**Background**

The site-services team of a business district wants lunches and small parcels taken from a kitchen to office doors. It needs an outdoor delivery robot with a cargo box that shares pavements with people. The fleet will grow by 20 robots a year.

**Goals**

- Carry 10 kg in a locked, cooled box of at least 8 litres, 10 K below outside air at 25 °C.
- Loading edge between 800 and 1,050 mm high.
- Drive at 6 km/h and run 3 hours on a charge.
- When loaded, climb and hold on 10 degrees, stand on such a slope facing any way, and cross 15 mm edges.
- If power fails at 6 km/h on the level, stop within 1 m without tipping.
- Let one person wheel a dead robot away without tools.

**Constraints**

- At most 750 mm wide, for 800 mm doors, and 600 mm long, for the lift.
- 45 kg empty, for a lift by two people.
- 36 V supply. The existing dock has two level contacts, each 50 mm long, on an arm 100 mm wide and 150 mm long. They lie 131 and 153 mm above the ground, give 42 V and 5 A and press with 20 N in all.
- The navigation software is tied to these units: a spinning laser scanner (103 mm across, 72 high, one 1/4-20 screw) that needs 270 degrees of view; two flat scanners (50 x 50 x 70 mm) looking forward, one below 250 mm and one above 450 mm; a 10.1 inch screen (75 x 75 mm mount); and a 256 x 64 mm LED sign.
- Rain, spray and summer sun; no hosing down.
- The maker is a small robot workshop. Twenty a year pay for simple forming tools but not for injection moulds, and two fitters do all assembly.
- This is a premium product: reliability comes before price, but waste doesn't.

**Design reasoning**

**What the pavement asks**

I expect 51 kg empty, so I size for 61 kg, or 598 N. I place the loaded centre of mass 90 mm behind the drive axle and 400 mm high, an estimate to be checked by weighing.

- Climbing 10 degrees takes 104 N, plus 12 N of rolling drag at 2%. On two wheels of 159 mm radius that is 116 x 0.159 / 2 = 9.2 Nm each.
- 6 km/h is 100 rpm at the wheel.
- A 15 mm edge asks 14 Nm of each drive wheel for a moment (209 N x 0.159 m x 0.42).

**1. Big wheels first, one caster behind**

Two driven wheels steer by their speed difference, and a twin-wheel caster follows. Four driven wheels would scrub in every turn and add two motors to a robot that is already heavy. A middle axle with a caster at each end would resist forward tipping better, but its small front wheel would meet every edge first. At 15 mm a 125 mm wheel needs a push of 0.86 of its load, and a 318 mm wheel 0.47.

The wheels stand outside the 400 mm body, 580 mm apart. Under the body the track would be near 320 mm, and the sideways support would almost halve. The axle lies 110 mm ahead of the body's middle and the battery sits over the caster, both against forward tipping.

**2. Drive without a chain**

A geared motor in the body would need a chain or belt that follows the sprung wheel, in the rain. I use gearless hub motors instead: 11 Nm rated, 25 Nm peak. The 140 x 30 mm air gap carries 12 kPa at rated torque. At 1.3 Nm/A the peak takes 19 A, and the driver gives 30 A.

The hollow 20 mm axle in 42CrMo4 lets the motor cable out. The hub turns on two 6004 bearings.

**3. Brakes between rolling and tipping**

Spring-applied brakes act when power fails. Holding 10 degrees needs 8.3 Nm a wheel. Tipping starts at roughly 130 N of braking (598 x 90 / 400, rounded down), or 10.3 Nm a wheel. I set each brake to 8.5 Nm and allow no more than 9. Together they give 107 N and stop 61 kg from 6 km/h in 0.8 m. The driver may brake no harder.

A latching lever on each brake points back and down below the fender, so a dead robot can be released by hand.

**4. Springs for the sensors, not for grip**

Three supports always touch the ground, so springs are needed only against shock, since the foam-filled tyres can't go flat but ride hard. On a trailing arm the brake torque would also work the spring. Each wheel carrier instead slides on two upright 12 mm shafts, 35 mm up and 10 mm down.

- An 8 N/mm coil carries 96 N at ride height and still presses with 16 N at full droop. A cellular buffer inside it adds 10 N/mm upward and damps.
- Full bump gives 47 x 8 + 35 x 10 = 726 N.
- The wheel stands 134 mm outside the slide and the bushes are 86 mm apart, so each of four bushes takes 726 x 134 / 86 / 2 = 566 N. With peak torque I estimate 730 N, against 1,570 N static.
- At the carrier's face the axle sees 726 x 114 / 688 = 120 MPa, flat and bore included; quenched and tempered, its steel yields at 750 MPa.

**5. A frame that needs no welding jig**

A welded frame would need a jig and straightening. Slotted 20 mm aluminium profile is sawn square and joined by folded steel gussets, which also hold the panel nuts. A 5 mm base plate and a 3 mm shelf hold the guide shafts at both ends.

**6. A corner left open for the spinning scanner**

On top of the box the scanner would be hit by the lid. It stands in an open bay under the box, in the front right corner, where the post stops short. A 12 mm strut behind it carries the top frame. A camera beside it hides about 32 degrees, the strut 9, two posts about 4 each and the upright cables about 14 in all, which leaves about 295. The left and rear walls of the bay are acrylic that passes infrared.

The flat scanners look out of two slots in the front panel, with their optics near 200 and 550 mm.

**7. Cold box with a lid behind the machinery**

The cooler, its fans and the antenna fill the fixed front of the box, and only the rear opens. A wall of foam keeps hot exhaust from the tub. The seamless tub holds about 9.5 litres after the cold sink, and stands on foam with 100 N / (0.255 x 0.197 m²) = 2 kPa. All six sides have 20 mm of foam. Two 0.6 Nm hinges are to hold the lid, whose weight asks 1.1 Nm, and an electric latch locks it. A margin of 9% is too thin for an estimated weight: the lid must be weighed, and the hinges chosen again with their tolerance and wear.

The stop button stands on the roof of the fixed front, its top 1,000 mm above the ground. On the rear panel it would be 530 mm high, low for a walking person. The open lid leans over it, 6 mm clear, but then no drive runs. Spray reaches the cooler's room, so the button is sealed behind too. Its lead comes down where the camera already hides it from the spinning scanner.

**8. Dry room and wet room**

The axle slots let spray in, so the driver, brake chopper and battery below the shelf are sealed units. The sign's unsealed back reaches 50 mm below the shelf too, so a printed cover closes it, with a split grommet round each lead. Sign and cover are bedded on their carrier in sealant. Computer, converters, contactors and control board lie between shelf and sensor deck. Most cables rise through grommets. Brake leads enter through the axle slots, with slack for the travel, and pass beside the shelf. The 36 V, 14 Ah battery holds 504 Wh, which allows 168 W for three hours. The units' ratings add up to 145 W and rolling takes 20 W, before losses, so the 150 W I expect needs cooler and computer to run below their ratings.

**Making twenty a year**

- Panels, decks and brackets: laser and press brake, so flat blanks and plain bends. The edges of panels, decks and base plate are broken before coating.
- Hub, axle and spring seats: turned, with seats that must agree cut in one chucking where possible.
- Wheel carriers: milled from 6061 bar, each guide bored right through so its bushes line up.
- Box, lid, fenders and small holders: PA12 printed from powder, because moulds don't pay. Box, lid and fenders are filled and painted.
- Tub: vacuum-formed ABS with 3 degrees of draft. Rims: spun aluminium halves, so the foam-filled tyre goes on without levers.
- Bought: motors, brakes, bearings, caster, battery, electronics except the control board, sensors, cooler, latch and hinges.

**Assembly and service**

1. Stand rails and posts on the base plate; add lower gussets, caster bridge, caster, driver and battery.
2. Fit guide shafts, carriers and springs, then the shelf with its electronics.
3. Close the frame; lower the sensor deck, then the top frame with the box. Fit band and side panels.
4. Build each wheel aside, push its axle in, and clamp it with four M5 screws through the base plate. The same screws free it for service, once its leads are unplugged.
5. Fit front and rear panels, fenders, tub and lid.

With the rear panel off and the strap unscrewed, the unplugged battery lifts 10 mm over its tray's lip and comes out backward.

**Check against the brief**

- Payload 10 kg: met for slides and axle; for the tub a foam must be named that bears 2 kPa without creeping, and the printed box is to be load-tested.
- Volume: met, 9.5 litres against 8. Loading edge: met, 923 mm, between 800 and 1,050.
- Cooling by 10 K: to be tested. Locking: the latch holds 1,000 N, but its printed seats are to be tested.
- Speed: met, 6 km/h; at 100 rpm the motors need about 1.3 x 10.5 = 14 V of the 36. Three hours: not shown; the draw over a round must be worked out with losses, then tested, and above 168 W the battery must grow.
- Climbing 10 degrees: met, 9.2 of 11 Nm, if the tyres find a grip of 0.42 with the caster trailing.
- Holding 10 degrees: to be tested. The brakes' torque suffices by only 3%, so every brake is checked. At the 55 kg that the brief allows, holding takes 8.3 x 55 / 61 = 7.5 Nm of their 8.5, but a lighter robot also tips sooner, so their setting must be worked out again once it has been weighed, loaded and empty. Nose uphill with the caster swung forward it needs a grip of 0.58, doubtful on wet paving. So the controller turns round rather than backing down a slope; with the caster trailing, about 0.4 will do.
- Standing on 10 degrees: to be tested. Loaded, I expect it to tip forward at 12.7 degrees, less about 1 as the front springs sink.
- 15 mm edges: met on torque, if the tyres find a grip of 0.47. With both slides at full bump the front brackets still clear 19 mm.
- Power failure: 0.8 m by calculation once the brakes grip. That leaves them 0.2 / 1.67 = 0.12 s to close, which their maker must confirm; the stop and its tipping margin are to be tested.
- Wheeling away: missed. The two levers need no tool, but sit in the 56 mm gap between tyre and body. One sprung handle at the rear must work both by cable, and they must no longer latch, so that no hand goes in there and letting go brakes the robot. How the cables follow the sliding wheels, and what pull they ask, has to be worked out.
- Size: met, 666 x 545 mm against 750 x 600, with the caster at its worst angle.
- Mass: missed, about 51 kg against 45. Six kilos must come off, plus what the other changes add, hubs and steel caster bridge first. In aluminium the bridge saves only about 1 kg, so where most of it will come from is still open; until then three people lift it.
- Supply, dock and sensor fits: met; the charging bars lie 131 and 153 mm high, and the dock's arm reaches 80 mm in between the fenders. The 270 degrees of view: met by geometry, except for a few beams that level stretches of cable cross; range through the acrylic is to be tested.
- Rain and sun: to be tested, above all at the sign's cover, which reaches below the shelf. Price: not costed.

The weakest point is pitch. A forward push of 598 x 90 / 972 = 55 N at the top of the loaded box tips it, and about 40 N when empty. Ballast would help at the cost of mass, but the wheels can go forward by no more than 15 mm before their slides meet the front rail. Standing up to such a push is missed: low catch rollers ahead of the axle must stop the fall, within the 55 mm of length still free and beside the dock's arm. Their height, their arms and how the base plate holds them have to be worked out. That they catch it on 10 degrees downhill, and clear a 15 mm edge at full bump, is to be tested. Beyond 5 degrees downhill the controller keeps to 2 km/h, because on 10 degrees the brakes have almost nothing left for stopping. It also takes no step down of over 30 mm.

The model that follows has neither the brake handle nor the catch rollers yet, and the six kilos are still on it. All three hold up its release.

design.py (build123d, millimetres) builds the pieces and their assembly, and ends with product, the parts list, where each made piece names the folder of its shop programs. Its other words: bodies: what moves as one, the first standing still; joins: how the copies of a body hold; joints: a tree, each at 0 in the pose drawn; stops: copies that meet at the end of a range; rolls: how it runs on the floor; springs: their two ends; cables: drawn only; order: each copy with the way it comes from, and how far; show: about six seconds of the product at work; along: threaded on before the wire is fixed; carries: the load of its use; yearly: how many are made in a year; spec: the ratings, loads, sizes and flows of such a product; drives: what moves each axis; tools: tool points with their payload; tolerances: datums, sizes and fits that matter, by piece. Part 1 of 4:

FILE: design.py
"""Outdoor delivery robot with a cooled cargo box. It faces -y; its left is +x."""
import math
from functools import cache

from build123d import *


LOW = (Align.CENTER, Align.CENTER, Align.MIN)
HIGH = (Align.CENTER, Align.CENTER, Align.MAX)
CUT = Mode.SUBTRACT
UP, DOWN = (0, 0, 1), (0, 0, -1)
HERE, OVER = Location(), Rot(0, 180, 0)
SIDES = (1, -1)  # left, right
ORIGIN = [(0, 0)]
CLEAR = {3: 3.4, 4: 4.5, 5: 5.5, 6: 6.6}  # clearance holes
PITCH = {3: 0.5, 4: 0.7, 5: 0.8, 6: 1, 12: 1.75}
CLINCH = {3: (4.2, 6.3, 1.5), 4: (5.4, 7.9, 2), 5: (6.4, 8.7, 2), 6: (8.7, 11, 4)}  # self-clinching nuts: hole, body, height
NUT_HOLE = {d: sizes[0] for d, sizes in CLINCH.items()}
PILOT = 2.3  # for 2.9 tapping screws
LEAD = 0.5  # lead-in chamfers
EDGE_BREAK = 0.3  # chamfer on the cut edges of the metal panels, decks and base plate, which are drawn square
PIN_PRESS, BOND = 0.05, 0.02  # interference of pins in reamed nylon; play of bonded seats

# Frame: 20 mm profile with 6 mm slots
PROFILE, PROFILE_ROUND, PROFILE_BORE = 20, 18, 4.2
SLOT = [(10, 3), (8, 3), (8, 6), (7, 6), (3.5, 2.5)]  # half a slot, from the profile's middle
HALF = 200
INNER, SLOT_LINE = HALF - PROFILE, HALF - PROFILE / 2
FRAME_Z, MID_Z, TOP_Z = 90, 600, 710
RAIL, SHORT_RAIL = 2 * INNER, 68
POST, SHORT_POST, POST_THREAD = TOP_Z - PROFILE - FRAME_Z, MID_Z - FRAME_Z, 12
PEG_D, PEG_L = 3.9, 10
SHEET, THICK_SHEET = 2, 3
GUSSET_LEG, GUSSET_RELIEF, GUSSET_HEIGHT, GUSSET_BEND, GUSSET_SCREW = 34, 8, 17, 1.6, 24
SLOT_DEPTH = PROFILE / 2 - SHEET  # from a panel's inner face to the slot
PANEL_SCREW = (12, 17)  # from post and rail
TAB_LENGTH, TAB_WIDTH, TAB_SCREW = 22, 19, 6
BASE_T, BASE_HALF, BASE_SCREW = 5, 198, 90
DECK_HALF, DECK_SCREW, TOP_SCREW = 198, 60, 110

# Panels; heights are from the floor
PANEL_GAP, EDGE_SEAL = 1, 1.2
PANEL_LOW, PANEL_HIGH = FRAME_Z + PROFILE, MID_Z - PROFILE
PANEL_X = INNER - PANEL_SCREW[0]
SCAN_MIRROR = 374  # the two scanner slots mirror about this height
SCAN_SLOT = [(174, 140), (174, 162), (100, 195)]  # half of the upper slot, above the mirror line
SCAN_SLOT_ROUND = 11
SCAN_SCREW_X, SCAN_SCREW_UP, SCAN_SEAT_UP, SCAN_BACK = 36, 133, 126, 30
SCANNER, SCANNER_SCREW, SCAN_BRACKET = (50, 50, 70), 20, (90, 56, 15)
TAB_Z = (SCAN_MIRROR + 127, SCAN_MIRROR - 127, 187)
SCREEN_Z, SCREEN_OPENING, SCREEN, VESA = 416, (222, 140), (236, 156, 13), 75
TAPE_T = 1  # foam tape between the front panel and its windows
WINDOW_BACK = TAPE_T + SHEET
SPACER_X, SPACER_Z, SPACER_L = 133, (364, 467), WINDOW_BACK + SCREEN[2]
SIGN_Z, SIGN, SIGN_SCREW, SIGN_LAP = 292, (256, 64, 13), (110, 22), 5
SCREEN_PLUG, SIGN_PLUGS, SCANNER_PLUG, SCANNER_WAY = -70, (-60, -35), 7, (24, 18)
SIGN_COVER, SIGN_HOOD, SMALL_GROMMET = (236, 60), (52, 26, 22), (14, 4)  # the hood gives the plugs room; the grommet's hole and bore
CARRIER_HALF, CARRIER_Z = 142, (258, 488)
PAD_Z, PAD, PAD_SCREW, PAD_RECESS, PAD_WINDOW = 142, (124, 60, 8), (46, 24), (78, 40, 3), (56, 32)
BAR, BAR_Z, BAR_SCREW = (72, 7, 5), 11, 20
SONAR_X, SONAR_PAIR, SONAR_Z, SONAR_PITCH, SONAR_CAN = 105, 21, 138, 26, 16
SONAR_HOLES, SONAR_SILL = ((20, 20), (25, 21)), 116  # inner and outer holes; the lower ones end flat
HOLDER, HOLDER_SCREW = (66, 58, 12), 26
FASCIA_Z, FASCIA_HALF, FASCIA_DEPTHS, FASCIA_TONGUE, FASCIA_BACK = 174, 176, (26, 76), 128, 74
COVER, COVER_SCREWS, COVER_BACK = (120, 34, 60), (36, 63), 30  # behind the charging pad; only its screws show
AXLE_SLOT = (30, 137, 222)  # width, bottom and top
BAND_NOTCH, BAND_EAR = 14, 24
HOOD_DEPTH, HOOD_WALL, HOOD_PLAY, HOOD_FALL, HOOD_LAP = 64, 2, 2, 2, (300, 4, 1)  # the lap's length, width and gap to the panel
PLINTH, HOOD_SCREW, SCANNER_SEAL = (88, 21), (36, 15), (56, 6)  # width and height over the scanner's seat; from the scanner's middle; width and thickness
PORT_D, PORT_Z, PORT_X = 22.3, 530, (-90, 90)  # main switch, charge socket
REAR_SONAR = (140, 168)
FAN, FAN_PITCH, FAN_X, FAN_Z, FAN_COVER = (80, 80, 25), 71.5, 105, 440, (92, 10, 3)
SPEAKER_D, SPEAKER_SCREW, SPEAKER_EAR, VENT_W, VENT_PITCH = 50, 31, 4, 4, 8
INLET_X, INLET_Z, INLET_L, INLET_ROWS = 132, 230, 56, 9

# Wheels; lengths along the axle are from the wheel's middle, outward
WHEEL_X, AXLE_Y, AXLE_Z = 290, -110, 159
TYRE_R, TYRE_HALF, KNOB, KNOBS, KNOB_ARC = AXLE_Z, 29, 5, 32, 7.5
TREAD = [(-11, 11, 0), (18, 42, 0.5), (-42, -18, 0.5), (49, 80, 0), (-80, -49, 0)]  # each row's angles from the crown, and its stagger
RIM_SEAT, RIM_LIP, RIM_HALF, RIM_T, RIM_BOLT_R, HUB_SCREWS = 101.5, 110, 20, 2.5, 91.5, 6  # 203 mm bead seat
BEAD_SEAT, BEAD_HALF = RIM_SEAT - 0.75, RIM_HALF + 1  # the rim halves stretch and squeeze the beads
FENDER_R, FENDER_HALF, FENDER_WALL, SKIRT_R, NECK_R, NECK_BLEND, NECK_END = 178, 43, 3, 108, 75, 10, -87
FENDER_SCREWS = (30, 90, 150)
# Hub motor and brake
AXLE_D, AXLE_PLAY, AXLE_BORE, AXLE_FLAT, AXLE_END = 20, 0.02, 9, 8.5, -154
COLLAR_D, SEAT_D, SEAT_PRESS = 26, 24, 0.03
BEARING_D, BEARING_W, BEARING_AT, BEARING_RELIEF = 42, 12, (-26, 22), 34  # 6004
BEARING_R, BEARING_BAND = (BEARING_D - 0.02) / 2, 0.008  # N6: the outer rings turn
WAVE_WASHER, HUB_PLUG = (25.8, 19.95, 0.8), (12, 7)  # the washer grips the axle; pressed flat, it stops the cover short of the stator
KEY, KEY_SINK, KEY_L, KEY_AT, WINDOW_AT, WINDOW_L, WINDOW_W = 6, 3.5, 12, (-67, 14), -2.5, 18, 8  # DIN 6885
STATOR_D, STATOR_BORE, STACK, END_TURN, TEETH, AIR_GAP, POLES = 140, 96, (-14, 16), 4, 27, 0.5, 30
TERMINAL, MOTOR_CABLE = (0, 46, 18), 6
WEB, SPIDER_HUB, SPIDER_WALL = (7, 12), 38, 4
DRUM_BORE, DRUM_D, DRUM_END, DRUM_WALL, DRUM_FLANGE, DRUM_SCREW_R, CAP_END = 156, 172, -23, 4, (96, 7), 82, 43
O_CORD, O_CHAMFER = 1.5, 2.1
SLEEVE_D, SLEEVE_FLATS, SLEEVE_END, BOSS_D, SEAL = 40, 36, -44, 50, (30, 7)
RING_D, RING_W, HEAD_R, HEAD_SCREW = 60, 5, 36, 5
BRAKE_D, BRAKE_AT, BRAKE_DISC, BRAKE_SCREW_R, THIRDS = 105, (-57, -31), (-40, -35), 44, (30, 150, 270)
STUB_D, STUB_FLANGE, STUB_SCREW_R, LEAD_HOLE_R, PLATE_T = 60, 5, 21, 24, 10
STUB_END = NECK_END + PLATE_T
LEVER_AT, LEVER_ANGLE, LEVER, LEVER_LUG, LEVER_SWING = (59, -45), -30, (46, 6), (18, 16), 35  # the brake's hand release points back and down

# Wheel slides
BUMP, DROOP = 35, 10
SLIDE_X, SHAFT_Y, SHAFT_D, SHAFT_PLAY, SHAFT_THREAD = 156, 40, 12, 0.02, 14
BUSH_D, BUSH_L = 21, 57  # LM12LUU, 86 apart: 730 N on each at full bump and peak torque, of 1570 N static
SHAFT_BAR, SHAFT_SEAT = (20, 110, 10), 5
SHELF_Z = 310
STOP_RING = (24, 6)
SHAFT_L = SHELF_Z - FRAME_Z - 2 * (SHAFT_BAR[2] - SHAFT_SEAT)
BLOCK_FOOT, BLOCK_TOP = FRAME_Z + SHAFT_BAR[2] + STOP_RING[1] + DROOP, SHELF_Z - SHAFT_BAR[2] - STOP_RING[1] - BUMP
BLOCK, BLOCK_BELOW, BLOCK_NOTCH, BLOCK_WEB = (40, 108, BLOCK_TOP - BLOCK_FOOT), AXLE_Z - BLOCK_FOOT, 52, 31
CAP, CAP_GAP, CAP_SCREW, CAP_THREAD, CAP_ACCESS = (BLOCK[0], 50, 20), 1, (14.5, 17), 16, 10
CAP_CHANNEL = AXLE_D + 0.4
SPRING_D, SPRING_WIRE, SPRING_COILS, SPRING_FREE = 38, 4, 7, 116
SEAT_FLANGE, SEAT_SPIGOT, SEAT_PIN, SEAT_PEG = 3, (29.5, 5), (10, 12), (8, 6)
SPRING_Z = AXLE_Z + BLOCK_WEB + SEAT_FLANGE
SPRING_L = SHELF_Z - SHAFT_BAR[2] - SEAT_FLANGE - SPRING_Z
# The coil, 8 N/mm, carries the empty body, 97 N a wheel, and still presses at full droop. From the ride height up, a cellular buffer inside it adds 10 N/mm and damps.
HELPER_D, HELPER_L = 26, SPRING_L - 2 * SEAT_SPIGOT[1]

# Caster, kerb rollers and battery
CASTER_Y, CASTER_H, TRAIL, CASTER_D, CASTER_W, CASTER_X = 155, 155, 35, 125, 26, 23
CASTER_PLATE, CASTER_SCREW = (110, 76, 4), (45, 28)
WELL_HALF, WELL_Y, BRIDGE_FOOT, BRIDGE_SCREW = 108, (49, 196), 26, (124, (75, 155))
ROLLER_X, ROLLER_Y, ROLLER_Z, ROLLER_D, ROLLER_L, ROLLER_PIN = 145, -158, 68, 14, 62, (6, 80)
CHEEK_HALF, CHEEK_W, CHEEK_T, CHEEK_SCREW = 47, 24, 4, 27
BATTERY, BATTERY_Y, BATTERY_PLUGS = (170, 130, 110), 126, [(55, 15), (62, 29), (-62, -55), (-46, -55), (69, 15)]
STRAP_Y, STRAP_W, STRAP_FOOT, STRAP_SCREW, TRAY_LIP, BATTERY_PAD = 105, 50, 20, 98, 20, 3
TRAY_PAD = 10
PADS_SQUEEZED = (TRAY_PAD - 2, BATTERY_PAD - 1)  # under and over the battery

# Electronics: case size, place, height of its foot, sockets on its top. Those at MID_Z hang under the sensor deck
SHELF_HALF, SHELF_FRONT, SHELF_EAR = 178, -166, 36
SHELF_TOP = SHELF_Z + THICK_SHEET
DECK_TOP = MID_Z + SHEET
EAR, EAR_T, SOCKET = 10, 2, (10, 8, 5)
UNITS = {
    "Motor driver": ((150, 80, 31), (0, -10), FRAME_Z, [(40, 20), (-40, 20), (55, -10), (-60, -15), (55, -26), (62, 26)]),
    "Brake chopper": ((40, 130, 30), (157, 100), FRAME_Z, [(0, -50)]),
    "Computer": ((180, 120, 55), (-80, 100), SHELF_TOP, [(x, -48) for x in range(-75, 76, 15)]),
    "Inertial unit": ((30, 30, 14), (-30, -15), SHELF_TOP, [(0, 0)]),
    "Converter 12 V": ((50, 56, 30), (45, -122), SHELF_TOP, [(14, 18), (-14, -18)]),
    "Converter 5 V": ((50, 56, 22), (45, -42), SHELF_TOP, [(14, 18), (-14, -18)]),
    "Converter 19 V": ((50, 56, 30), (45, 38), SHELF_TOP, [(14, -18), (-14, 18)]),
    "Safety relay": ((24, 90, 70), (100, -105), SHELF_TOP, [(0, y) for y in (-36, -12, 12, 36)]),
    "Fuse block": ((40, 88, 30), (97, 63), SHELF_TOP, [(x, y) for x in (10, -10) for y in (36, 18, 0, -18, -36) if (x, y) != (10, -18)]),
    "First contactor": ((44, 46, 48), (150, 110), SHELF_TOP, [(10, 14), (10, -14), (-12, 0)]),
    "Second contactor": ((44, 46, 48), (150, 15), SHELF_TOP, [(10, 14), (10, -14), (-12, 0)]),
    "Precharge unit": ((44, 30, 28), (45, 102), SHELF_TOP, [(-12, 0), (12, 0), (0, 0)]),
    "Router": ((100, 70, 34), (-45, 115), MID_Z, [(x, -24) for x in (-20, -5, 10)]),
    "Lidar box": ((70, 50, 26), (-130, -10), MID_Z, [(0, -15), (10, 15), (-20, 15)]),
}
BOARD, BOARD_ROUND, BOARD_AT, STANDOFF_L = (140, 100, 1.6), 3, (-65, -100), 10
BOARD_HOLES = [(x, s * 45) for s in SIDES for x in (-65, 0, 65)]
BOARD_PLUGS = {"supply": (58, -28), "stop": (58, -4), "left brake": (58, 20), "right brake": (-58, 20), "box": (-58, -4), "bay": (-58, -28),
               "driver": (-50, 42), "sonar 1": (-33, 42), "sonar 2": (-16, 42), "sonar 3": (16, 42), "sonar 4": (33, 42), "left fan": (50, 42), "right fan": (44, 31), "computer": (0, 20),
               "lidar": (-24, -28), "sonar 5": (-39, -42), "sonar 6": (-52, -42)}
INLET_PEG, INLET_PEG_D = (6.17, 3), 3  # Molex Mega-Fit: the supply plug's two pegs, from its middle
GROMMET_HOLE, GROMMET_BORE, GROMMET_LIP = 36, 30, 2
SIGNAL_WAY, POWER_WAY, BATTERY_WAY, BAY_WAY = (-100, -15), (102, -15), (62, 148), (-95, -86)
BOX_WAY, ANTENNA_WAY, BOX_WAY_D, BOX_CABLE = (-95, -81), (95, -81), 10, 6
STOP_AT, STOP_WAY, STOP_HEAD = (122, -143), (122, -81), 28  # the stop button on the box's roof, its lead's way down, and its height
CABLE_RING, BAY_CABLES = 9.5, {"lidar": (5, 170), "camera": (4, 340)}  # diameter, and angle in the deck's grommet

# Sensor bay
STRUT_AT, STRUT_D, STRUT_L, STRUT_THREAD = (-166, -66), 12, TOP_Z - SHEET - DECK_TOP, 12
LIDAR_AT, LIDAR_D, LIDAR_LEVELS, LIDAR_SCREW = (-147, -143), 103, (16, 52, 72), 6.35
LIDAR_GLAND, GLAND_Z = (11, 14), 8
CAMERA, CAMERA_AT, CAMERA_FOOT, CAMERA_SCREW, LENS_D, LENS_Z = (100, 56, 62), (0, -132), (76, 48, 24), 20, 26, 45

# Box; heights are from its underside
BOX_Z, BOX_W, BOX_Y, BOX_H, BOX_ROUND, BOX_WALL = 712, 330, (-180, 184), 260, 20, 3
SEAM_Z, SEAM_Y, SEAM = 211, -105, 1
BOX_INSERT, LID_INSERT, INSERT_ROOM = (6, 10), (5, 8), 2  # heat-set inserts M5 and M4: hole, length
BOX_NOTCH, NOTCH_RIB, BOX_FOOT_D, BOX_MOUNT, BOX_MOUNT_Y = (66, 54, 9, -110), 4, 24, (240, 170), 40
BOX_DRAINS, DRAIN_D = [(s * x, y) for s in SIDES for x, y in ((110, -135), (60, 160))], 5
GRILLE_Z, GRILLE_PITCH, GRILLE_ROWS, GRILLE_H = 191, 8.1, 19, 3.6
GRILLE = ([(41, 49), (56, 69), (75, 99), (105, 129)], [(32, 40), (47, 60), (67, 85), (91, 119)])  # slots of alternate rows, from the middle
SIDE_GRILLE = ([(-157, -149), (-145, -137)], [(-151, -143), (-139, -125)])
DIAL, DIAL_Z = (32, 97), 139
HINGE_R, KNUCKLE_X, KNUCKLE_W, KNUCKLE_R, LID_OPEN = 10, 122, 24, 8, 110
LID_PIN, BARREL, PIN_GRIP = (5, 36), (8, 23), 20  # a torque hinge's shaft and barrel, and how far the shaft goes into its knuckle
HINGE_Y, HINGE_Z, KNUCKLE_END = SEAM_Y + SEAM + HINGE_R, BOX_H - HINGE_R, KNUCKLE_X + KNUCKLE_W / 2
LID_Z = SEAM_Z + SEAM
GASKET_W, GASKET_T, GASKET_SQUEEZED = 7, 6, 4  # soft foam, 5 kPa at this squeeze: 17 N at the latch
FOAM_T, WALL_FOAM, FLOOR_FOAM, FLOOR_FOAM_Y = 20, (248, 167), (290, 232), 40
TUB, TUB_Y, TUB_FLANGE, TUB_SHEET, TUB_WALL, TUB_DRAFT = (274, 216), 35, (300, 238), 5, 2, 3
TUB_ROUND, TUB_FLOOR_ROUND, TUB_LIP = 25, 15, 3
TUB_TOP, TUB_FLOOR = LID_Z - GASKET_SQUEEZED, BOX_WALL + FOAM_T + TUB_WALL
TUB_RIM, RIM_PLAY, SILL_Y, SILL_Z = 3, 0.4, HINGE_Y + KNUCKLE_R + 1, SEAM_Z - 5
LEDGE_Z = TUB_TOP - TUB_WALL - TUB_RIM
TUB_SCREWS = [(s * 156, y) for s in SIDES for y in (-30, 130)]
LOCK_Y, LOCK_Z, LOCK, LOCK_CASE, LOCK_SCREWS, LOCK_POST = 164, 176, (20, 26), (4, 58), (-12, 66), (14, 12)
BOLT, BOLT_Z, BOLT_TIP, BOLT_COLLAR, BOLT_THROW = (10, 8), 191, -5, (20, 24), 7
KEEPER, KEEPER_DROP, KEEPER_SCREW = (44, 18, 3), 28, 14
GRIP, GRIP_Z = (70, 10, 14), 220
COOLER_SCREWS, COOLER_FAN, COOLER_FAN_X, COOLER_Z = [(s * 35, -125) for s in SIDES], 120, 82, 118
COOLER_FINS, COLD_BLOCK, COLD_FACE = (-140, -107), 60, -76.5
SINK, SINK_Y, SINK_BOSS, SINK_HOLE, SINK_SCREW, SINK_FAN = (100, 30, 75, 20), -64, 40, 50, 12, (60, 15)  # width, below and above the boss, depth
ANTENNA, ANTENNA_Y, ANTENNA_LEAD_Z = (80, 40, 12), -135, 200


# ---------------------------------------------------------------- helpers

def seat(origin, normal, along=None):
    """A place whose z points along normal."""
    return Plane(origin, x_dir=along, z_dir=normal).location


def above(spots, z, frame=HERE):
    return [frame * Pos(x, y, z) for x, y in spots]


def below(spots, z, frame=HERE):
    return [place * OVER for place in above(spots, z, frame)]


def corners(x, y):
    return [(sx * x, sy * y) for sy in SIDES for sx in SIDES]


def circle_of(radius, angles):
    return [(radius * math.cos(math.radians(a)), radius * math.sin(math.radians(a))) for a in angles]


def mirrored(half):
    """An outline from its +x half."""
    return half + [(-x, y) for x, y in reversed(half)]


def block(x, y, z, mode=Mode.ADD):
    """A block between two values on each axis."""
    with Locations((x[0], y[0], z[0])):
        Box(x[1] - x[0], y[1] - y[0], z[1] - z[0], align=Align.MIN, mode=mode)


def bores(spots, d, z0, z1, mode=CUT):
    """Upright holes, or with Mode.ADD bosses, from z0 to z1."""
    with Locations(*[(x, y, z0) for x, y in spots]):
        Cylinder(d / 2, z1 - z0, align=LOW, mode=mode)


def outline(points, plane=Plane.XY, radius=0):
    with BuildSketch(plane) as sketch:
        Polygon(*points, align=None)
        if radius:
            fillet(sketch.vertices(), radius)
    return sketch.sketch


def rounded(w, h, radius, plane=Plane.XY, at=(0, 0)):
    with BuildSketch(plane) as sketch:
        with Locations(at):
            RectangleRounded(w, h, radius)
    return sketch.sketch


def turned(points):
    """Revolves an outline of (radius, z) about z."""
    revolve(outline(points, Plane.XZ), Axis.Z)


def flange(origin, outward, rising, width, height, t, radius=None):
    """A right-angle bend that begins at origin, on the sheet's outer face, and its leg."""
    radius = radius or t
    plane = Plane(origin, outward, Vector(outward).cross(Vector(rising)))
    with BuildSketch(plane) as section:
        with Locations((0, radius + t)):
            Circle(radius + t)
            Circle(radius, mode=CUT)
        Rectangle(radius + t, radius + t, align=Align.MIN, mode=Mode.INTERSECT)
        with Locations((radius, radius + t)):
            Rectangle(t, height - radius - t, align=Align.MIN)
    extrude(section.sketch, width / 2, both=True)


def cross_holes(spots, along, d, depth):
    """Holes from the given points, along a direction."""
    with Locations(*[seat(p, along) for p in spots]):
        Cylinder(d / 2, depth, align=LOW, mode=CUT)


def socket(place):
    """A keyed socket that stands on a unit's face."""
    with Locations(place):
        Box(*SOCKET, align=LOW)
        with Locations((0, SOCKET[1] / 2, 0)):
            Box(3, 2, SOCKET[2], align=LOW)


# ---------------------------------------------------------------- frame

def profile_section(round_corner):
    with BuildSketch() as section:
        Rectangle(PROFILE, PROFILE)
        if round_corner:
            fillet(section.vertices().sort_by(Axis((0, 0), (1, 1)))[-1], PROFILE_ROUND)
        fillet([v for v in section.vertices() if abs(v.X) == abs(v.Y)], 1)
        for angle in (180, 270) if round_corner else (0, 90, 180, 270):
            Polygon(*SLOT, *[(x, -y) for x, y in reversed(SLOT)], align=None, rotation=angle, mode=CUT)
        Circle(PROFILE_BORE / 2, mode=CUT)
    return section.sketch


def profile(length, round_corner, tapped=False):
    with BuildPart() as bar:
        extrude(profile_section(round_corner), length)
        if tapped:
            bores([(0, 0)], 5, 0, POST_THREAD)
    return bar.part


def make_post():
    return profile(POST, True, tapped=True)


def make_short_post():
    """It ends under the sensor deck, so that the spinning scanner sees round that corner."""
    return profile(SHORT_POST, True, tapped=True)


def make_rail():
    return profile(RAIL, False)


def make_short_rail():
    return profile(SHORT_RAIL, False)


def make_top_rail():
    return profile(RAIL, True)


def make_top_corner():
    with BuildPart() as corner:
        Box(PROFILE, PROFILE, PROFILE)
        fillet(corner.edges().sort_by(Axis((0, 0, 0), (1, 1, 1)))[-3:], PROFILE_ROUND)
        for way in (Vector(-1, 0, 0), Vector(0, -1, 0)):
            with Locations(seat(way * PROFILE / 2, way)):
                Cylinder(PEG_D / 2, PEG_L - 1, align=LOW)
                with Locations((0, 0, PEG_L - 1)):
                    Cone(PEG_D / 2, PEG_D / 2 - LEAD, 1, align=LOW)
    return corner.part


def gusset_for(screw):
    """Ties a rail to a post, and takes a panel's screw."""
    root, middle, width = SHEET + GUSSET_BEND, (GUSSET_LEG + GUSSET_RELIEF) / 2, GUSSET_LEG - GUSSET_RELIEF
    with BuildPart() as gusset:
        extrude(outline([(GUSSET_RELIEF, root), (GUSSET_LEG, root), (GUSSET_LEG, 12), (12, GUSSET_LEG), (root, GUSSET_LEG), (root, GUSSET_RELIEF), (GUSSET_RELIEF, GUSSET_RELIEF)]), SHEET)
        flange((middle, root, 0), (0, -1, 0), UP, width, GUSSET_HEIGHT, SHEET, GUSSET_BEND)
        flange((root, middle, 0), (-1, 0, 0), UP, width, GUSSET_HEIGHT, SHEET, GUSSET_BEND)
        cross_holes([(GUSSET_SCREW, 0, SLOT_DEPTH)], (0, 1, 0), CLEAR[5], SHEET)
        cross_holes([(0, GUSSET_SCREW, SLOT_DEPTH)], (1, 0, 0), CLEAR[5], SHEET)
        bores([screw], NUT_HOLE[4], 0, SHEET)
    return gusset.part


def make_gusset():
    return gusset_for(PANEL_SCREW)


def make_mirrored_gusset():
    return gusset_for(PANEL_SCREW[::-1])


def make_panel_tab():
    """Its screw stands to one side, so that it passes the clinch nut."""
    root, middle = SHEET + GUSSET_BEND, 2 * TAB_SCREW - TAB_WIDTH / 2
    with BuildPart() as tab:
        block((root, TAB_LENGTH), (middle - TAB_WIDTH / 2, middle + TAB_WIDTH / 2), (0, SHEET))
        fillet(tab.edges().filter_by(Axis.Z).group_by(Axis.X)[-1], 3)
        flange((root, middle, 0), (-1, 0, 0), UP, TAB_WIDTH, GUSSET_HEIGHT, SHEET, GUSSET_BEND)
        cross_holes([(0, TAB_SCREW, SLOT_DEPTH)], (1, 0, 0), CLEAR[5], SHEET)
        bores([(PANEL_SCREW[0], 0)], NUT_HOLE[4], 0, SHEET)
    return tab.part


def unit_screws(*names):
    """Where the ears of cased units are screwed down."""
    return [(x, y + s * (size[1] + EAR) / 2) for size, (x, y), _, _ in map(UNITS.get, names) for s in SIDES]


BASE_UNITS, SHELF_UNITS, DECK_UNITS = [[name for name, unit in UNITS.items() if unit[2] == z] for z in (FRAME_Z, SHELF_TOP, MID_Z)]
SHAFT_SPOTS = [(s * SLIDE_X, AXLE_Y + k * SHAFT_Y) for s in SIDES for k in SIDES]
BASE_SPOTS = [*corners(SLOT_LINE, BASE_SCREW), *[(s * BASE_SCREW, -SLOT_LINE) for s in SIDES], *[(s * (INNER - SHORT_RAIL + 20), SLOT_LINE) for s in SIDES]]
BRIDGE_SPOTS = [(s * BRIDGE_SCREW[0], y) for s in SIDES for y in BRIDGE_SCREW[1]]
CHEEK_SPOTS = [(s * ROLLER_X + k * CHEEK_SCREW, ROLLER_Y) for s in SIDES for k in SIDES]
EAR_SPOTS = corners(SLOT_LINE, INNER - GUSSET_SCREW)
CASTER_SPOTS = [(x, CASTER_Y + y) for x, y in corners(*CASTER_SCREW)]
STRAP_SPOTS = [(s * STRAP_SCREW, STRAP_Y) for s in SIDES]
BOARD_SPOTS = [(BOARD_AT[0] + x, BOARD_AT[1] + y) for x, y in BOARD_HOLES]
DECK_SPOTS = [*corners(SLOT_LINE, DECK_SCREW), (0, SLOT_LINE), (DECK_SCREW, -SLOT_LINE)]
CAMERA_SPOTS = [(CAMERA_AT[0] + s * CAMERA_SCREW, CAMERA_AT[1]) for s in SIDES]
CLAMP_SPOTS = [(s * SLIDE_X + x, AXLE_Y + y) for s in SIDES for x, y in corners(*CAP_SCREW)]
BOX_SPOTS = [(x, y + BOX_MOUNT_Y) for x, y in corners(BOX_MOUNT[0] / 2, BOX_MOUNT[1] / 2)]


def make_base_plate():
    with BuildPart() as plate:
        extrude(rounded(2 * BASE_HALF, 2 * BASE_HALF, 13), BASE_T)
        extrude(rounded(2 * WELL_HALF, 2 * HALF, 10, at=(0, WELL_Y[0] + HALF)), BASE_T, mode=CUT)  # caster well
        bores(BASE_SPOTS, CLEAR[5], 0, BASE_T)
        bores(corners(SLOT_LINE, SLOT_LINE), CLEAR[5], 0, BASE_T)
        bores(SHAFT_SPOTS, CLEAR[6], 0, BASE_T)
        bores(BRIDGE_SPOTS, 5, 0, BASE_T)
        bores(CHEEK_SPOTS, 5, 0, BASE_T)
        bores(CLAMP_SPOTS, CAP_ACCESS, 0, BASE_T)  # the axle clamps' screws go up through these, and water runs out
        bores(unit_screws(*BASE_UNITS), 4, 0, BASE_T)
    return plate.part


def make_shelf():
    """Carries the electronics, and ties the tops of the guide shafts to the posts."""
    edge, ear = INNER - PANEL_GAP, SLOT_LINE + 7.5
    with BuildPart() as shelf:
        extrude(outline(mirrored([(CARRIER_HALF + 8, SHELF_FRONT), (CARRIER_HALF + 8, -edge), (ear, -edge), (ear, SHELF_EAR - edge), (SHELF_HALF, SHELF_EAR - edge),
                                  (SHELF_HALF, edge - SHELF_EAR), (ear, edge - SHELF_EAR), (ear, edge)]), radius=3), THICK_SHEET)
        bores([SIGNAL_WAY, POWER_WAY, BATTERY_WAY], GROMMET_HOLE, 0, THICK_SHEET)
        bores(SHAFT_SPOTS, CLEAR[6], 0, THICK_SHEET)
        bores(EAR_SPOTS, NUT_HOLE[5], 0, THICK_SHEET)
        bores(unit_screws(*SHELF_UNITS), NUT_HOLE[4], 0, THICK_SHEET)
        bores(BOARD_SPOTS, 3, 0, THICK_SHEET)
    return shelf.part


def make_sensor_deck():
    """The roof of the electronics; it is bedded on its rails in sealant."""
    notch = INNER - LEAD
    with BuildPart() as deck:
        extrude(rounded(2 * DECK_HALF, 2 * DECK_HALF, PROFILE_ROUND - 2), SHEET)
        with Locations(*[(x, y, 0) for x, y in corners(notch + PROFILE, notch + PROFILE)[:3]]):
            Box(2 * PROFILE, 2 * PROFILE, SHEET, align=LOW, mode=CUT)
        bores(DECK_SPOTS, CLEAR[5], 0, SHEET)
        bores([BAY_WAY], GROMMET_HOLE, 0, SHEET)
        bores([LIDAR_AT], CLEAR[6], 0, SHEET)
        bores(CAMERA_SPOTS, CLEAR[4], 0, SHEET)
        bores([ANTENNA_WAY], BOX_WAY_D + 2, 0, SHEET)
        bores([STOP_WAY], SMALL_GROMMET[0], 0, SHEET)
        bores(unit_screws(*DECK_UNITS), NUT_HOLE[4], 0, SHEET)
        bores([STRUT_AT], CLEAR[5], 0, SHEET)
    return deck.part


STRUT_OUT = [(STRUT_D / 2 - LEAD, 0), (STRUT_D / 2, LEAD), (STRUT_D / 2, STRUT_L - LEAD), (STRUT_D / 2 - LEAD, STRUT_L)]
STRUT_DRILL = STRUT_THREAD + 4


def make_bay_strut():
    """Behind the spinning scanner, it carries the corner of the top frame that has no post."""
    with BuildPart() as strut:
        turned([(0, 0), *STRUT_OUT, (0, STRUT_L)])
        for z, way in ((0, UP), (STRUT_L, DOWN)):
            cross_holes([(0, 0, z)], way, 5, STRUT_THREAD)
            cross_holes([(0, 0, z)], way, 5 - PITCH[5], STRUT_DRILL)
    return strut.part


def make_top_deck():
    """Drawn with its top on z = 0 and its flanges rising; it is fitted the other way up."""
    flat = INNER - 2 * SHEET
    with BuildPart() as deck:
        Box(2 * flat, 2 * flat, SHEET, align=LOW)
        with Locations(*corners(flat, flat)):  # bend reliefs
            Box(2 * SHEET, 2 * SHEET, SHEET, align=LOW, mode=CUT)
        for way in circle_of(1, (0, 90, 180, 270)):
            way = Vector(*way)
            across = Vector(UP).cross(way)
            flange(way * flat, way, UP, 2 * (flat - SHEET), PROFILE, SHEET)
            cross_holes([way * INNER + across * s * TOP_SCREW + (0, 0, PROFILE / 2) for s in SIDES], -way, CLEAR[5], SHEET)
        bores([(-x, y) for x, y in (*BOX_SPOTS, STRUT_AT)], CLEAR[5], 0, SHEET)
        bores([(-x, y) for x, y in (BOX_WAY, ANTENNA_WAY)], BOX_WAY_D + 2, 0, SHEET)
        bores([(-STOP_WAY[0], STOP_WAY[1])], SMALL_GROMMET[0], 0, SHEET)
    return deck.part


# ---------------------------------------------------------------- panels: x across, y up from the floor, z outward

PANEL_CORNERS = [(s * PANEL_X, z) for z in (PANEL_LOW + PANEL_SCREW[1], PANEL_HIGH - PANEL_SCREW[1]) for s in SIDES]
TAB_SPOTS = [(s * PANEL_X, z) for z in TAB_Z for s in SIDES]
SIDE_SPOTS = [(s * PANEL_X, SHELF_TOP + PANEL_SCREW[1]) for s in SIDES]
BAND_SPOTS = [(s * PANEL_X, TOP_Z - PROFILE - PANEL_SCREW[1]) for s in SIDES]
SPACER_SPOTS = [(s * SPACER_X, z) for z in SPACER_Z for s in SIDES]
SCAN_SPOTS = [(x, SCAN_MIRROR + z) for x, z in corners(SCAN_SCREW_X, SCAN_SCREW_UP)]
LIP_SPOTS = [(s * SCAN_SCREW_X, SCAN_SCREW_UP - SCAN_SEAT_UP + SHEET) for s in SIDES]
PAD_SPOTS = [(x, PAD_Z + z) for x, z in corners(*PAD_SCREW)]
VESA_SPOTS = [(x, SCREEN_Z + z) for x, z in corners(VESA / 2, VESA / 2)]
SIGN_SPOTS = [(x, SIGN_Z + z) for x, z in corners(*SIGN_SCREW)]
FAN_SPOTS = [(s * FAN_X + x, FAN_Z + z) for s in SIDES for x, z in corners(FAN_PITCH / 2, FAN_PITCH / 2)]
SPEAKER_SPOTS = [(s * SPEAKER_SCREW, FAN_Z) for s in SIDES]
SONAR_SPOTS = [(s * REAR_SONAR[0], REAR_SONAR[1]) for s in SIDES]
PORT_SPOTS = [(x, PORT_Z) for x in PORT_X] + SONAR_SPOTS
HOOD_SPOTS = [(x, SCAN_BACK + y) for x, y in corners(*HOOD_SCREW)]
HOOD_Z = SCAN_MIRROR + SCAN_SLOT[0][1] + HOOD_PLAY
PAD_COVER_SPOTS = [(s * x, COVER_BACK) for s in SIDES for x in COVER_SCREWS]


def panel_blank():
    return rounded(RAIL - 2 * PANEL_GAP, PANEL_HIGH - PANEL_LOW - 2 * PANEL_GAP, 2, at=(0, (PANEL_LOW + PANEL_HIGH) / 2))


def scan_slot(side, inset=0):
    """The upper (1) or lower (-1) scanner slot."""
    with BuildSketch() as slot:
        add(outline(mirrored([(x, SCAN_MIRROR + side * z) for x, z in SCAN_SLOT]), radius=SCAN_SLOT_ROUND))
        if inset:
            offset(amount=-inset)
    return slot.sketch


def make_panel_seal():
    """It fills the gap over and beside a panel; the gap below stays open to drain."""
    with BuildPart() as seal:
        with BuildSketch():
            with Locations((0, PANEL_LOW + 2 * PANEL_GAP + EDGE_SEAL)):
                Rectangle(RAIL + 2 * (EDGE_SEAL - PANEL_GAP), PANEL_HIGH - PANEL_LOW - 3 * PANEL_GAP, align=(Align.CENTER, Align.MIN))
            add(panel_blank(), mode=CUT)
        extrude(amount=SHEET)
    return seal.part


def make_front_panel():
    with BuildPart() as panel:
        with BuildSketch():
            add(panel_blank())
            for s in SIDES:
                add(scan_slot(s), mode=CUT)
            add(rounded(*SCREEN_OPENING, 2, at=(0, SCREEN_Z)), mode=CUT)
            add(rounded(SIGN[0], SIGN[1], 1, at=(0, SIGN_Z)), mode=CUT)
            add(rounded(*PAD_WINDOW, 3, at=(0, PAD_Z)), mode=CUT)
            for s in SIDES:
                for k, (w, h) in zip((-1, 1), SONAR_HOLES):
                    x = s * (SONAR_X + k * SONAR_PAIR)
                    with Locations((x, SONAR_Z + SONAR_PITCH / 2), (x, SONAR_Z - SONAR_PITCH / 2)):
                        SlotOverall(w, h, mode=CUT) if w > h else Circle(w / 2, mode=CUT)
                    with Locations((x, SONAR_SILL)):
                        Rectangle(w, SONAR_Z - SONAR_PITCH / 2 - SONAR_SILL, align=(Align.CENTER, Align.MIN), mode=CUT)
                        Rectangle(w, 3, align=(Align.CENTER, Align.MAX))
        extrude(amount=SHEET)
        bores(PANEL_CORNERS + TAB_SPOTS + SPACER_SPOTS, CLEAR[4], 0, SHEET)
        bores(SCAN_SPOTS + PAD_SPOTS, CLEAR[3], 0, SHEET)
    return panel.part


def make_side_panel():
    """The same on both sides: the right one is turned over."""
    with BuildPart() as panel:
        extrude(panel_blank(), SHEET)
        extrude(rounded(AXLE_SLOT[0], AXLE_SLOT[2] - AXLE_SLOT[1], 12, at=(AXLE_Y, sum(AXLE_SLOT[1:]) / 2)), SHEET, mode=CUT)
        bores(PANEL_CORNERS + SIDE_SPOTS, CLEAR[4], 0, SHEET)
    return panel.part


def round_grille(x, z, d):
    """Slots that fill a circle."""
    rows = int((d - VENT_PITCH) // VENT_PITCH)
    for k in range(rows):
        rise = (k - (rows - 1) / 2) * VENT_PITCH
        with Locations((x, z + rise)):
            SlotOverall(round(2 * math.sqrt((d / 2) ** 2 - rise ** 2)) - 2, VENT_W, mode=CUT)


def make_rear_panel():
    with BuildPart() as panel:
        with BuildSketch():
            add(panel_blank())
            add(rounded(2 * (WELL_HALF + THICK_SHEET), 2 * (CASTER_H - PANEL_LOW), 6, at=(0, PANEL_LOW)), mode=CUT)
            for s in SIDES:
                round_grille(s * FAN_X, FAN_Z, FAN[0] - 4)
                with Locations((s * INLET_X, INLET_Z)), GridLocations(0, VENT_PITCH, 1, INLET_ROWS):
                    SlotOverall(INLET_L, VENT_W, mode=CUT)
            round_grille(0, FAN_Z, SPEAKER_D - 6)
        extrude(amount=SHEET)
        bores(PORT_SPOTS, PORT_D, 0, SHEET)
        bores(PANEL_CORNERS + FAN_SPOTS + SPEAKER_SPOTS, CLEAR[4], 0, SHEET)
    return panel.part


def make_band_panel():
    """Closes the sensor bay at the rear and on the left. Its black acrylic passes infrared, so the spinning scanner sees through it."""
    edge, top = INNER - PANEL_GAP, TOP_Z - PROFILE - PANEL_GAP
    with BuildPart() as panel:
        extrude(outline(mirrored([(edge - BAND_NOTCH, DECK_TOP + PANEL_GAP), (edge - BAND_NOTCH, top - BAND_EAR), (edge, top - BAND_EAR), (edge, top)]), radius=2), SHEET)
        bores(BAND_SPOTS, CLEAR[4], 0, SHEET)
    return panel.part


def make_screen_window():
    with BuildPart() as window:
        extrude(rounded(SCREEN[0], SCREEN[1], 3), SHEET)
    return window.part


def make_sign_window():
    """Smoked acrylic."""
    with BuildPart() as window:
        extrude(rounded(SIGN[0] + 2 * SIGN_LAP, SIGN[1] + 2 * SIGN_LAP, 3), SHEET)
    return window.part


def make_screen_tape():
    """It seals the window to the panel, and gives as the acrylic grows and shrinks."""
    with BuildPart() as tape:
        extrude(rounded(*SCREEN[:2], 3), TAPE_T)
        extrude(rounded(*SCREEN_OPENING, 2), TAPE_T, mode=CUT)
    return tape.part


def make_sign_tape():
    with BuildPart() as tape:
        extrude(rounded(SIGN[0] + 2 * SIGN_LAP, SIGN[1] + 2 * SIGN_LAP, 3), TAPE_T)
        extrude(rounded(*SIGN[:2], 1), TAPE_T, mode=CUT)
    return tape.part


def make_display_carrier():
    with BuildPart() as carrier:
        extrude(rounded(2 * CARRIER_HALF, CARRIER_Z[1] - CARRIER_Z[0], 6, at=(0, sum(CARRIER_Z) / 2)), SHEET)
        for s in SIDES:
            extrude(rounded(56, 110, 8, at=(s * 84, SCREEN_Z)), SHEET, mode=CUT)
        extrude(rounded(180, 44, 8, at=(0, SIGN_Z + 4)), SHEET, mode=CUT)
        bores(SPACER_SPOTS + VESA_SPOTS, CLEAR[4], 0, SHEET)  # VESA 75
        bores(SIGN_SPOTS, CLEAR[3], 0, SHEET)
    return carrier.part


def make_sign_cover():
    """Closes the sign's back, with a hood over its plugs. It lies on the carrier, at z = 0; sign and cover are bedded there in sealant."""
    (width, height, depth), middle = SIGN_HOOD, (sum(SIGN_PLUGS) / 2, 0)
    with BuildPart() as cover:
        extrude(rounded(*SIGN_COVER, 4), -SHEET)
        extrude(rounded(width, height, 4, at=middle), -depth)
        extrude(rounded(width - 2 * SHEET, height - 2 * SHEET, 2, at=middle), SHEET - depth, mode=CUT)
        bores(corners(*SIGN_SCREW), CLEAR[3], -SHEET, 0)
        bores([(x, 0) for x in SIGN_PLUGS], SMALL_GROMMET[0], -depth, SHEET - depth)
    return cover.part


def make_scanner_bracket():
    """Its lip lies on the panel, at y = 0."""
    width, depth, height = SCAN_BRACKET
    with BuildPart() as bracket:
        block((-width / 2, width / 2), (2 * SHEET, depth), (0, SHEET))
        fillet(bracket.edges().filter_by(Axis.Z).group_by(Axis.Y)[-1], 10)
        flange((0, 2 * SHEET, 0), (0, -1, 0), UP, width, height, SHEET)
        cross_holes([(x, 0, z) for x, z in LIP_SPOTS], (0, 1, 0), NUT_HOLE[3], SHEET)
        bores([(s * SCANNER_SCREW, SCAN_BACK) for s in SIDES], CLEAR[3], 0, SHEET)
        bores(HOOD_SPOTS, CLEAR[4], 0, SHEET)
    return bracket.part


def hood_lap():
    """The hood's lap for the sealant."""
    with BuildSketch() as lap:
        add(scan_slot(1, -HOOD_LAP[1]))
        with Locations((0, HOOD_Z)):
            Rectangle(HOOD_LAP[0], HOOD_LAP[0], align=(Align.CENTER, Align.MIN), mode=Mode.INTERSECT)
    return lap.sketch


def make_hood_sealant():
    """A soft joint between hood and panel, which gives as the nylon grows and shrinks."""
    with BuildPart() as bead:
        extrude(scan_slot(1), SHEET, UP)
        extrude(hood_lap(), HOOD_LAP[2], DOWN)
        extrude(scan_slot(1, HOOD_PLAY), SHEET, both=True, mode=CUT)
    return bead.part


def make_scanner_hood():
    """A closed black niche, sealed into the upper slot. Its floor falls to the front, and the scanner's plug lies dry below it."""
    foot, back = SCAN_MIRROR + SCAN_SEAT_UP, HOOD_WALL - HOOD_DEPTH
    under, roof = HOOD_Z, SCAN_MIRROR + SCAN_SLOT[2][1] - HOOD_PLAY - HOOD_WALL
    floor, dome, way = under + HOOD_WALL, foot + SCANNER[2] + 3 - roof, SCANNER_SEAL[0] - 0.4
    level = lambda height: Plane((0, height, 0), (1, 0, 0), (0, 1, 0))
    with BuildPart() as hood:
        extrude(Pos(0, 0, -HOOD_LAP[2]) * hood_lap(), HOOD_WALL, DOWN)
        extrude(Pos(0, 0, SHEET) * scan_slot(1, HOOD_PLAY), HOOD_DEPTH + SHEET, DOWN)
        with Locations(level(roof).location * Pos(0, SCAN_BACK)):
            Cylinder(SCANNER[0] / 2, dome + HOOD_WALL, align=LOW)
        with BuildPart(mode=CUT):
            extrude(Pos(0, 0, SHEET) * scan_slot(1, HOOD_PLAY + HOOD_WALL), SHEET - back, DOWN)
            with Locations(Pos(0, floor, SHEET) * Rot(HOOD_FALL, 0, 0)):
                Box(RAIL, 10, 2 * HOOD_DEPTH, align=(Align.CENTER, Align.MAX, Align.MAX), mode=CUT)
            block((-PLINTH[0] / 2, PLINTH[0] / 2), (under, foot + PLINTH[1]), (back, 0), CUT)
        with Locations(level(roof - 1).location * Pos(0, SCAN_BACK)):
            Cylinder(SCANNER[0] / 2 - HOOD_WALL, dome + 1, align=LOW, mode=CUT)
        extrude(rounded(way, way, 7, level(foot), (0, SCAN_BACK)), PLINTH[1], mode=CUT)
        with Locations(*above(HOOD_SPOTS, 0, level(foot).location)):
            Cylinder(5, floor - foot, align=LOW)
            Cylinder(CLEAR[4] / 2, PLINTH[1], align=LOW, mode=CUT)
    return hood.part


def make_scanner_seal():
    width, thickness = SCANNER_SEAL
    with BuildPart() as seal:
        extrude(rounded(width, width, 7), thickness)
        extrude(rounded(SCANNER[0] - 0.4, SCANNER[1] - 0.4, 4), thickness, mode=CUT)
    return seal.part


def make_fascia_shelf():
    """Floor of the lower slot; drawn with its top on z = 0 and its wall, which lies on the panel at y = 0, rising."""
    wall, bend, relief, (near, far) = PAD[0] / 2, 2 * SHEET, 3, FASCIA_DEPTHS
    wing = FASCIA_TONGUE + relief, INNER - TAB_LENGTH - SHEET  # it passes between the panel tabs
    with BuildPart() as shelf:
        extrude(outline(mirrored([(wall, bend), (wall, bend + SHEET), (wall + relief, bend + SHEET), (wall + relief, LEAD), (FASCIA_HALF, LEAD), (FASCIA_HALF, near - SHEET),
                                  (wing[1], near - SHEET), (wing[1], near), (wing[0], near), (wing[0], near - SHEET), (FASCIA_TONGUE, near - SHEET), (FASCIA_TONGUE, far)])), SHEET)
        for s in SIDES:  # these hide the wheel slides
            flange((s * sum(wing) / 2, near, SHEET), (0, 1, 0), DOWN, wing[1] - wing[0], FASCIA_BACK + SHEET, SHEET)
        flange((0, bend, 0), (0, -1, 0), UP, PAD[0], FASCIA_Z - PANEL_LOW - SHEET, SHEET)
        flange((0, far, SHEET), (0, 1, 0), DOWN, 2 * FASCIA_TONGUE, FASCIA_BACK + SHEET, SHEET)
        block((-SCANNER_WAY[0] / 2, SCANNER_WAY[0] / 2), (far, far + bend), (-FASCIA_BACK, SCANNER_WAY[1] - FASCIA_BACK), CUT)  # for the scanner's plug
        extrude(rounded(*PAD_WINDOW, 3, Plane.XZ, (0, FASCIA_Z - PAD_Z)), -SHEET, mode=CUT)
        cross_holes([(x, 0, FASCIA_Z - z) for x, z in PAD_SPOTS], (0, 1, 0), NUT_HOLE[3], SHEET)
        bores([(s * SONAR_X + k * HOLDER_SCREW, HOLDER[2] / 2 + 1) for s in SIDES for k in SIDES] + PAD_COVER_SPOTS, CLEAR[3], 0, SHEET)
    return shelf.part


def make_pad_cover():
    """Keeps spray off the charging bars' terminals. Its top lies on z = 0, and the panel at y = 0."""
    (width, depth, height), wall = COVER, 1.5
    with BuildPart() as cover:
        block((-width / 2, width / 2), (SHEET, SHEET + depth), (-height, 0))
        chamfer(cover.edges().filter_by(Axis.X).group_by(Axis.Z)[-1].sort_by(Axis.Y)[0], SHEET)
        block((wall - width / 2, width / 2 - wall), (0, SHEET + depth - wall), (wall - height, -SHEET), CUT)
        bores(PAD_COVER_SPOTS, 8, -11, 0, Mode.ADD)
        bores(PAD_COVER_SPOTS, PILOT, -9.5, 0)
        cross_holes([(-s * BAR_SCREW, depth, PAD_Z + s * BAR_Z + SHEET - FASCIA_Z) for s in SIDES], (0, 1, 0), CLEAR[3], SHEET)
    return cover.part


def make_charging_pad():
    floor = PAD[2] - PAD_RECESS[2]
    with BuildPart() as pad:
        extrude(rounded(PAD[0], PAD[1], 20), PAD[2])
        fillet(pad.edges().group_by(Axis.Z)[-1], 2)
        extrude(rounded(*PAD_RECESS[:2], 2, Plane.XY.offset(floor)), PAD[2], mode=CUT)
        with Locations(*[(0, s * BAR_Z, PAD[2] - BAR[2]) for s in SIDES]):
            Box(BAR[0] + 0.8, BAR[1] + 0.6, BAR[2], align=LOW, mode=CUT)
        bores(corners(BAR_SCREW, BAR_Z) + corners(*PAD_SCREW), CLEAR[3], 0, PAD[2])
        bores(corners(*PAD_SCREW), 6.4, PAD[2] - 2, PAD[2])
    return pad.part


def make_charging_bar():
    with BuildPart() as bar:
        Box(*BAR, align=LOW)
        bores([(s * BAR_SCREW, 0) for s in SIDES], 3, 0, BAR[2])
    return bar.part


def make_sonar_holder():
    """Its origin is the middle of its four sockets, on its back."""
    top = FASCIA_Z - SHEET - SONAR_Z
    with BuildPart() as holder:
        extrude(rounded(HOLDER[0], HOLDER[1], 2, at=(0, top - HOLDER[1] / 2)), HOLDER[2])
        extrude(rounded(14, 40, 3), HOLDER[2], mode=CUT)
        bores(corners(SONAR_PAIR, SONAR_PITCH / 2), SONAR_CAN + 0.4, 0, HOLDER[2])
        cross_holes([(s * HOLDER_SCREW, top, HOLDER[2] / 2 - 1) for s in SIDES], (0, -1, 0), PILOT, 9.5)
    return holder.part


def make_camera_foot():
    with BuildPart() as foot:
        extrude(rounded(*CAMERA_FOOT[:2], 12), CAMERA_FOOT[2])
        extrude(rounded(CAMERA_FOOT[0] - 6, CAMERA_FOOT[1] - 6, 9), CAMERA_FOOT[2] - 3, mode=CUT)
        spots = [(s * CAMERA_SCREW, 0) for s in SIDES]
        bores(spots, 11, 0, CAMERA_FOOT[2], Mode.ADD)
        bores(spots, CLEAR[4], 0, CAMERA_FOOT[2])
    return foot.part

# ---------------------------------------------------------------- caster well, battery, rollers

def make_caster_bridge():
    """Drawn with its top on z = 0 and its walls rising; it is fitted the other way up."""
    t, height, flat = THICK_SHEET, CASTER_H + THICK_SHEET - FRAME_Z, WELL_HALF - THICK_SHEET
    front, rear = WELL_Y[0] + t, INNER - PANEL_GAP
    with BuildPart() as bridge:
        extrude(outline(mirrored([(flat - t, front), (flat - t, front + t), (flat, front + t), (flat, rear), (flat - t, rear), (flat - t, WELL_Y[1])])), t)
        flange((0, front, 0), (0, -1, 0), UP, 2 * (flat - t), height - PANEL_GAP, t)
        for s in SIDES:
            middle, width = (front + t + rear) / 2, rear - front - t
            flange((s * flat, middle, 0), (s, 0, 0), UP, width, height - 2 * t, t)
            flange((s * WELL_HALF, middle, height - 2 * t), UP, (s, 0, 0), width, BRIDGE_FOOT, t)
        bores(BRIDGE_SPOTS, CLEAR[5], height - t, height)
        bores(CASTER_SPOTS, NUT_HOLE[6], 0, t)
        bores(STRAP_SPOTS, NUT_HOLE[5], 0, t)
    return bridge.part


def make_battery_tray():
    half, flat = STRAP_SCREW + 8, BATTERY[1] / 2 + LEAD - SHEET
    with BuildPart() as tray:
        Box(2 * half, 2 * flat, SHEET, align=LOW)
        for s in SIDES:
            flange((0, s * flat, 0), (0, s, 0), UP, 2 * half, TRAY_LIP, SHEET)
        bores([(s * STRAP_SCREW, STRAP_Y - BATTERY_Y) for s in SIDES], CLEAR[5], 0, SHEET)
        bores([(x, y - BATTERY_Y) for x, y in CASTER_SPOTS], CLINCH[6][1] + 1, 0, SHEET)  # clear the caster's nuts
    return tray.part


STRAP_H = BATTERY[2] + sum(PADS_SQUEEZED) + SHEET


def make_battery_strap():
    """Drawn with its top on z = 0 and its legs rising; it is fitted the other way up."""
    flat = BATTERY[0] / 2 + LEAD - SHEET
    with BuildPart() as strap:
        Box(2 * flat, STRAP_W, SHEET, align=LOW)
        for s in SIDES:
            flange((s * flat, 0, 0), (s, 0, 0), UP, STRAP_W, STRAP_H - 2 * SHEET, SHEET)
            flange((s * (flat + SHEET), 0, STRAP_H - 2 * SHEET), UP, (s, 0, 0), STRAP_W, STRAP_FOOT, SHEET)
        bores([(s * STRAP_SCREW, 0) for s in SIDES], CLEAR[5], STRAP_H - SHEET, STRAP_H)
    return strap.part


def make_battery_pad():
    with BuildPart() as pad:
        extrude(rounded(BATTERY[0] - 20, STRAP_W - 4, 3), BATTERY_PAD)
    return pad.part


def make_tray_pad():
    with BuildPart() as pad:
        extrude(rounded(BATTERY[0] - 6, BATTERY[1] - 4, 3), TRAY_PAD)
    return pad.part


def make_roller_bracket():
    """Its origin is the roller's middle."""
    top, gap = FRAME_Z - BASE_T - ROLLER_Z, ROLLER_L / 2 + LEAD
    with BuildPart() as bracket:
        extrude(outline(mirrored([(CHEEK_HALF, top), (CHEEK_HALF, 6), (CHEEK_HALF - 8, -8)]), Plane.XZ), CHEEK_W / 2, both=True)
        fillet(bracket.edges().filter_by(Axis.X).group_by(Axis.Z)[0], 7)
        block((-gap, gap), (-CHEEK_W, CHEEK_W), (-ROLLER_D, top - CHEEK_T), CUT)
        cross_holes([(-CHEEK_HALF, 0, 0)], (1, 0, 0), ROLLER_PIN[0] - PIN_PRESS, 2 * CHEEK_HALF)
        bores([(s * CHEEK_SCREW, 0) for s in SIDES], CLEAR[5], top - CHEEK_T, top)
        bores([(s * CHEEK_SCREW, 0) for s in SIDES], 10, -ROLLER_D, top - CHEEK_T)
        bores([(s * (SLIDE_X - ROLLER_X), AXLE_Y - SHAFT_Y - ROLLER_Y) for s in SIDES], 12, top - CHEEK_T, top)  # clears a guide shaft's screw
    return bracket.part


ROLLER_OUT = [(ROLLER_D / 2 - 1, -ROLLER_L / 2), (ROLLER_D / 2, 1 - ROLLER_L / 2), (ROLLER_D / 2, ROLLER_L / 2 - 1), (ROLLER_D / 2 - 1, ROLLER_L / 2)]
ROLLER_BORE = ROLLER_PIN[0] + 0.2


def make_kerb_roller():
    with BuildPart() as roller:
        turned([(ROLLER_BORE / 2, -ROLLER_L / 2), *ROLLER_OUT, (ROLLER_BORE / 2, ROLLER_L / 2)])
    return roller.part


# ---------------------------------------------------------------- wheel slides

def make_shaft_bar():
    with BuildPart() as bar:
        Box(*SHAFT_BAR, align=LOW)
        with Locations(*[(0, s * SHAFT_Y, SHAFT_BAR[2]) for s in SIDES]):
            CounterBoreHole(CLEAR[6] / 2, SHAFT_D / 2, SHAFT_SEAT)
            Cone(SHAFT_D / 2, SHAFT_D / 2 + LEAD, LEAD, align=HIGH, mode=CUT)
        bores([(0, 0)], SEAT_PEG[0], 0, SHAFT_BAR[2])
        with Locations((0, 0, SHAFT_BAR[2])):
            Cone(SEAT_PEG[0] / 2, SEAT_PEG[0] / 2 + LEAD, LEAD, align=HIGH, mode=CUT)
    return bar.part


SHAFT_R = (SHAFT_D - SHAFT_PLAY) / 2
SHAFT_OUT = [(SHAFT_R - LEAD, 0), (SHAFT_R, LEAD), (SHAFT_R, SHAFT_L - LEAD), (SHAFT_R - LEAD, SHAFT_L)]
SHAFT_DRILL = SHAFT_THREAD + 4


def make_guide_shaft():
    with BuildPart() as shaft:
        turned([(0, 0), *SHAFT_OUT, (0, SHAFT_L)])
        for z, way in ((0, UP), (SHAFT_L, DOWN)):
            cross_holes([(0, 0, z)], way, 6, SHAFT_THREAD)
            cross_holes([(0, 0, z)], way, 6 - PITCH[6], SHAFT_DRILL)
    return shaft.part


def make_wheel_carrier():
    """An H whose origin lies on the axle: the spring stands on its web, and the clamp cap lies under it."""
    top = BLOCK[2] - BLOCK_BELOW
    with BuildPart() as carrier:
        with Locations((0, 0, -BLOCK_BELOW)):
            Box(*BLOCK, align=LOW)
        for notch in ((-BLOCK_BELOW, 0), (BLOCK_WEB, top)):
            block((-BLOCK[0], BLOCK[0]), (-BLOCK_NOTCH / 2, BLOCK_NOTCH / 2), notch, CUT)
        cross_holes([(-BLOCK[0] / 2, 0, 0)], (1, 0, 0), AXLE_D, BLOCK[0])
        bores([(0, s * SHAFT_Y) for s in SIDES], BUSH_D, -BLOCK_BELOW, top)
        with Locations(*[seat((0, s * SHAFT_Y, z), way) for s in SIDES for z, way in ((top, UP), (-BLOCK_BELOW, DOWN))]):
            Cone(BUSH_D / 2, BUSH_D / 2 + LEAD, LEAD, align=HIGH, mode=CUT)
        bores(corners(*CAP_SCREW), 5, 0, CAP_THREAD)
        bores(corners(*CAP_SCREW), 5 - PITCH[5], 0, BLOCK_WEB)
        bores([(0, 0)], SEAT_PEG[0], 0, BLOCK_WEB)
    return carrier.part


def make_clamp_cap():
    """The floor of its channel presses on the axle's flat."""
    with BuildPart() as cap:
        Box(*CAP, align=LOW)
        Box(CAP[0], CAP_CHANNEL, AXLE_FLAT - CAP_GAP, align=LOW, mode=CUT)
        bores(corners(*CAP_SCREW), CLEAR[5], 0, CAP[2])
    return cap.part


def tube(outer, inner, z0, z1):
    with BuildPart() as ring:
        turned([(inner / 2, z0), (outer / 2, z0), (outer / 2, z1), (inner / 2, z1)])
    return ring.part
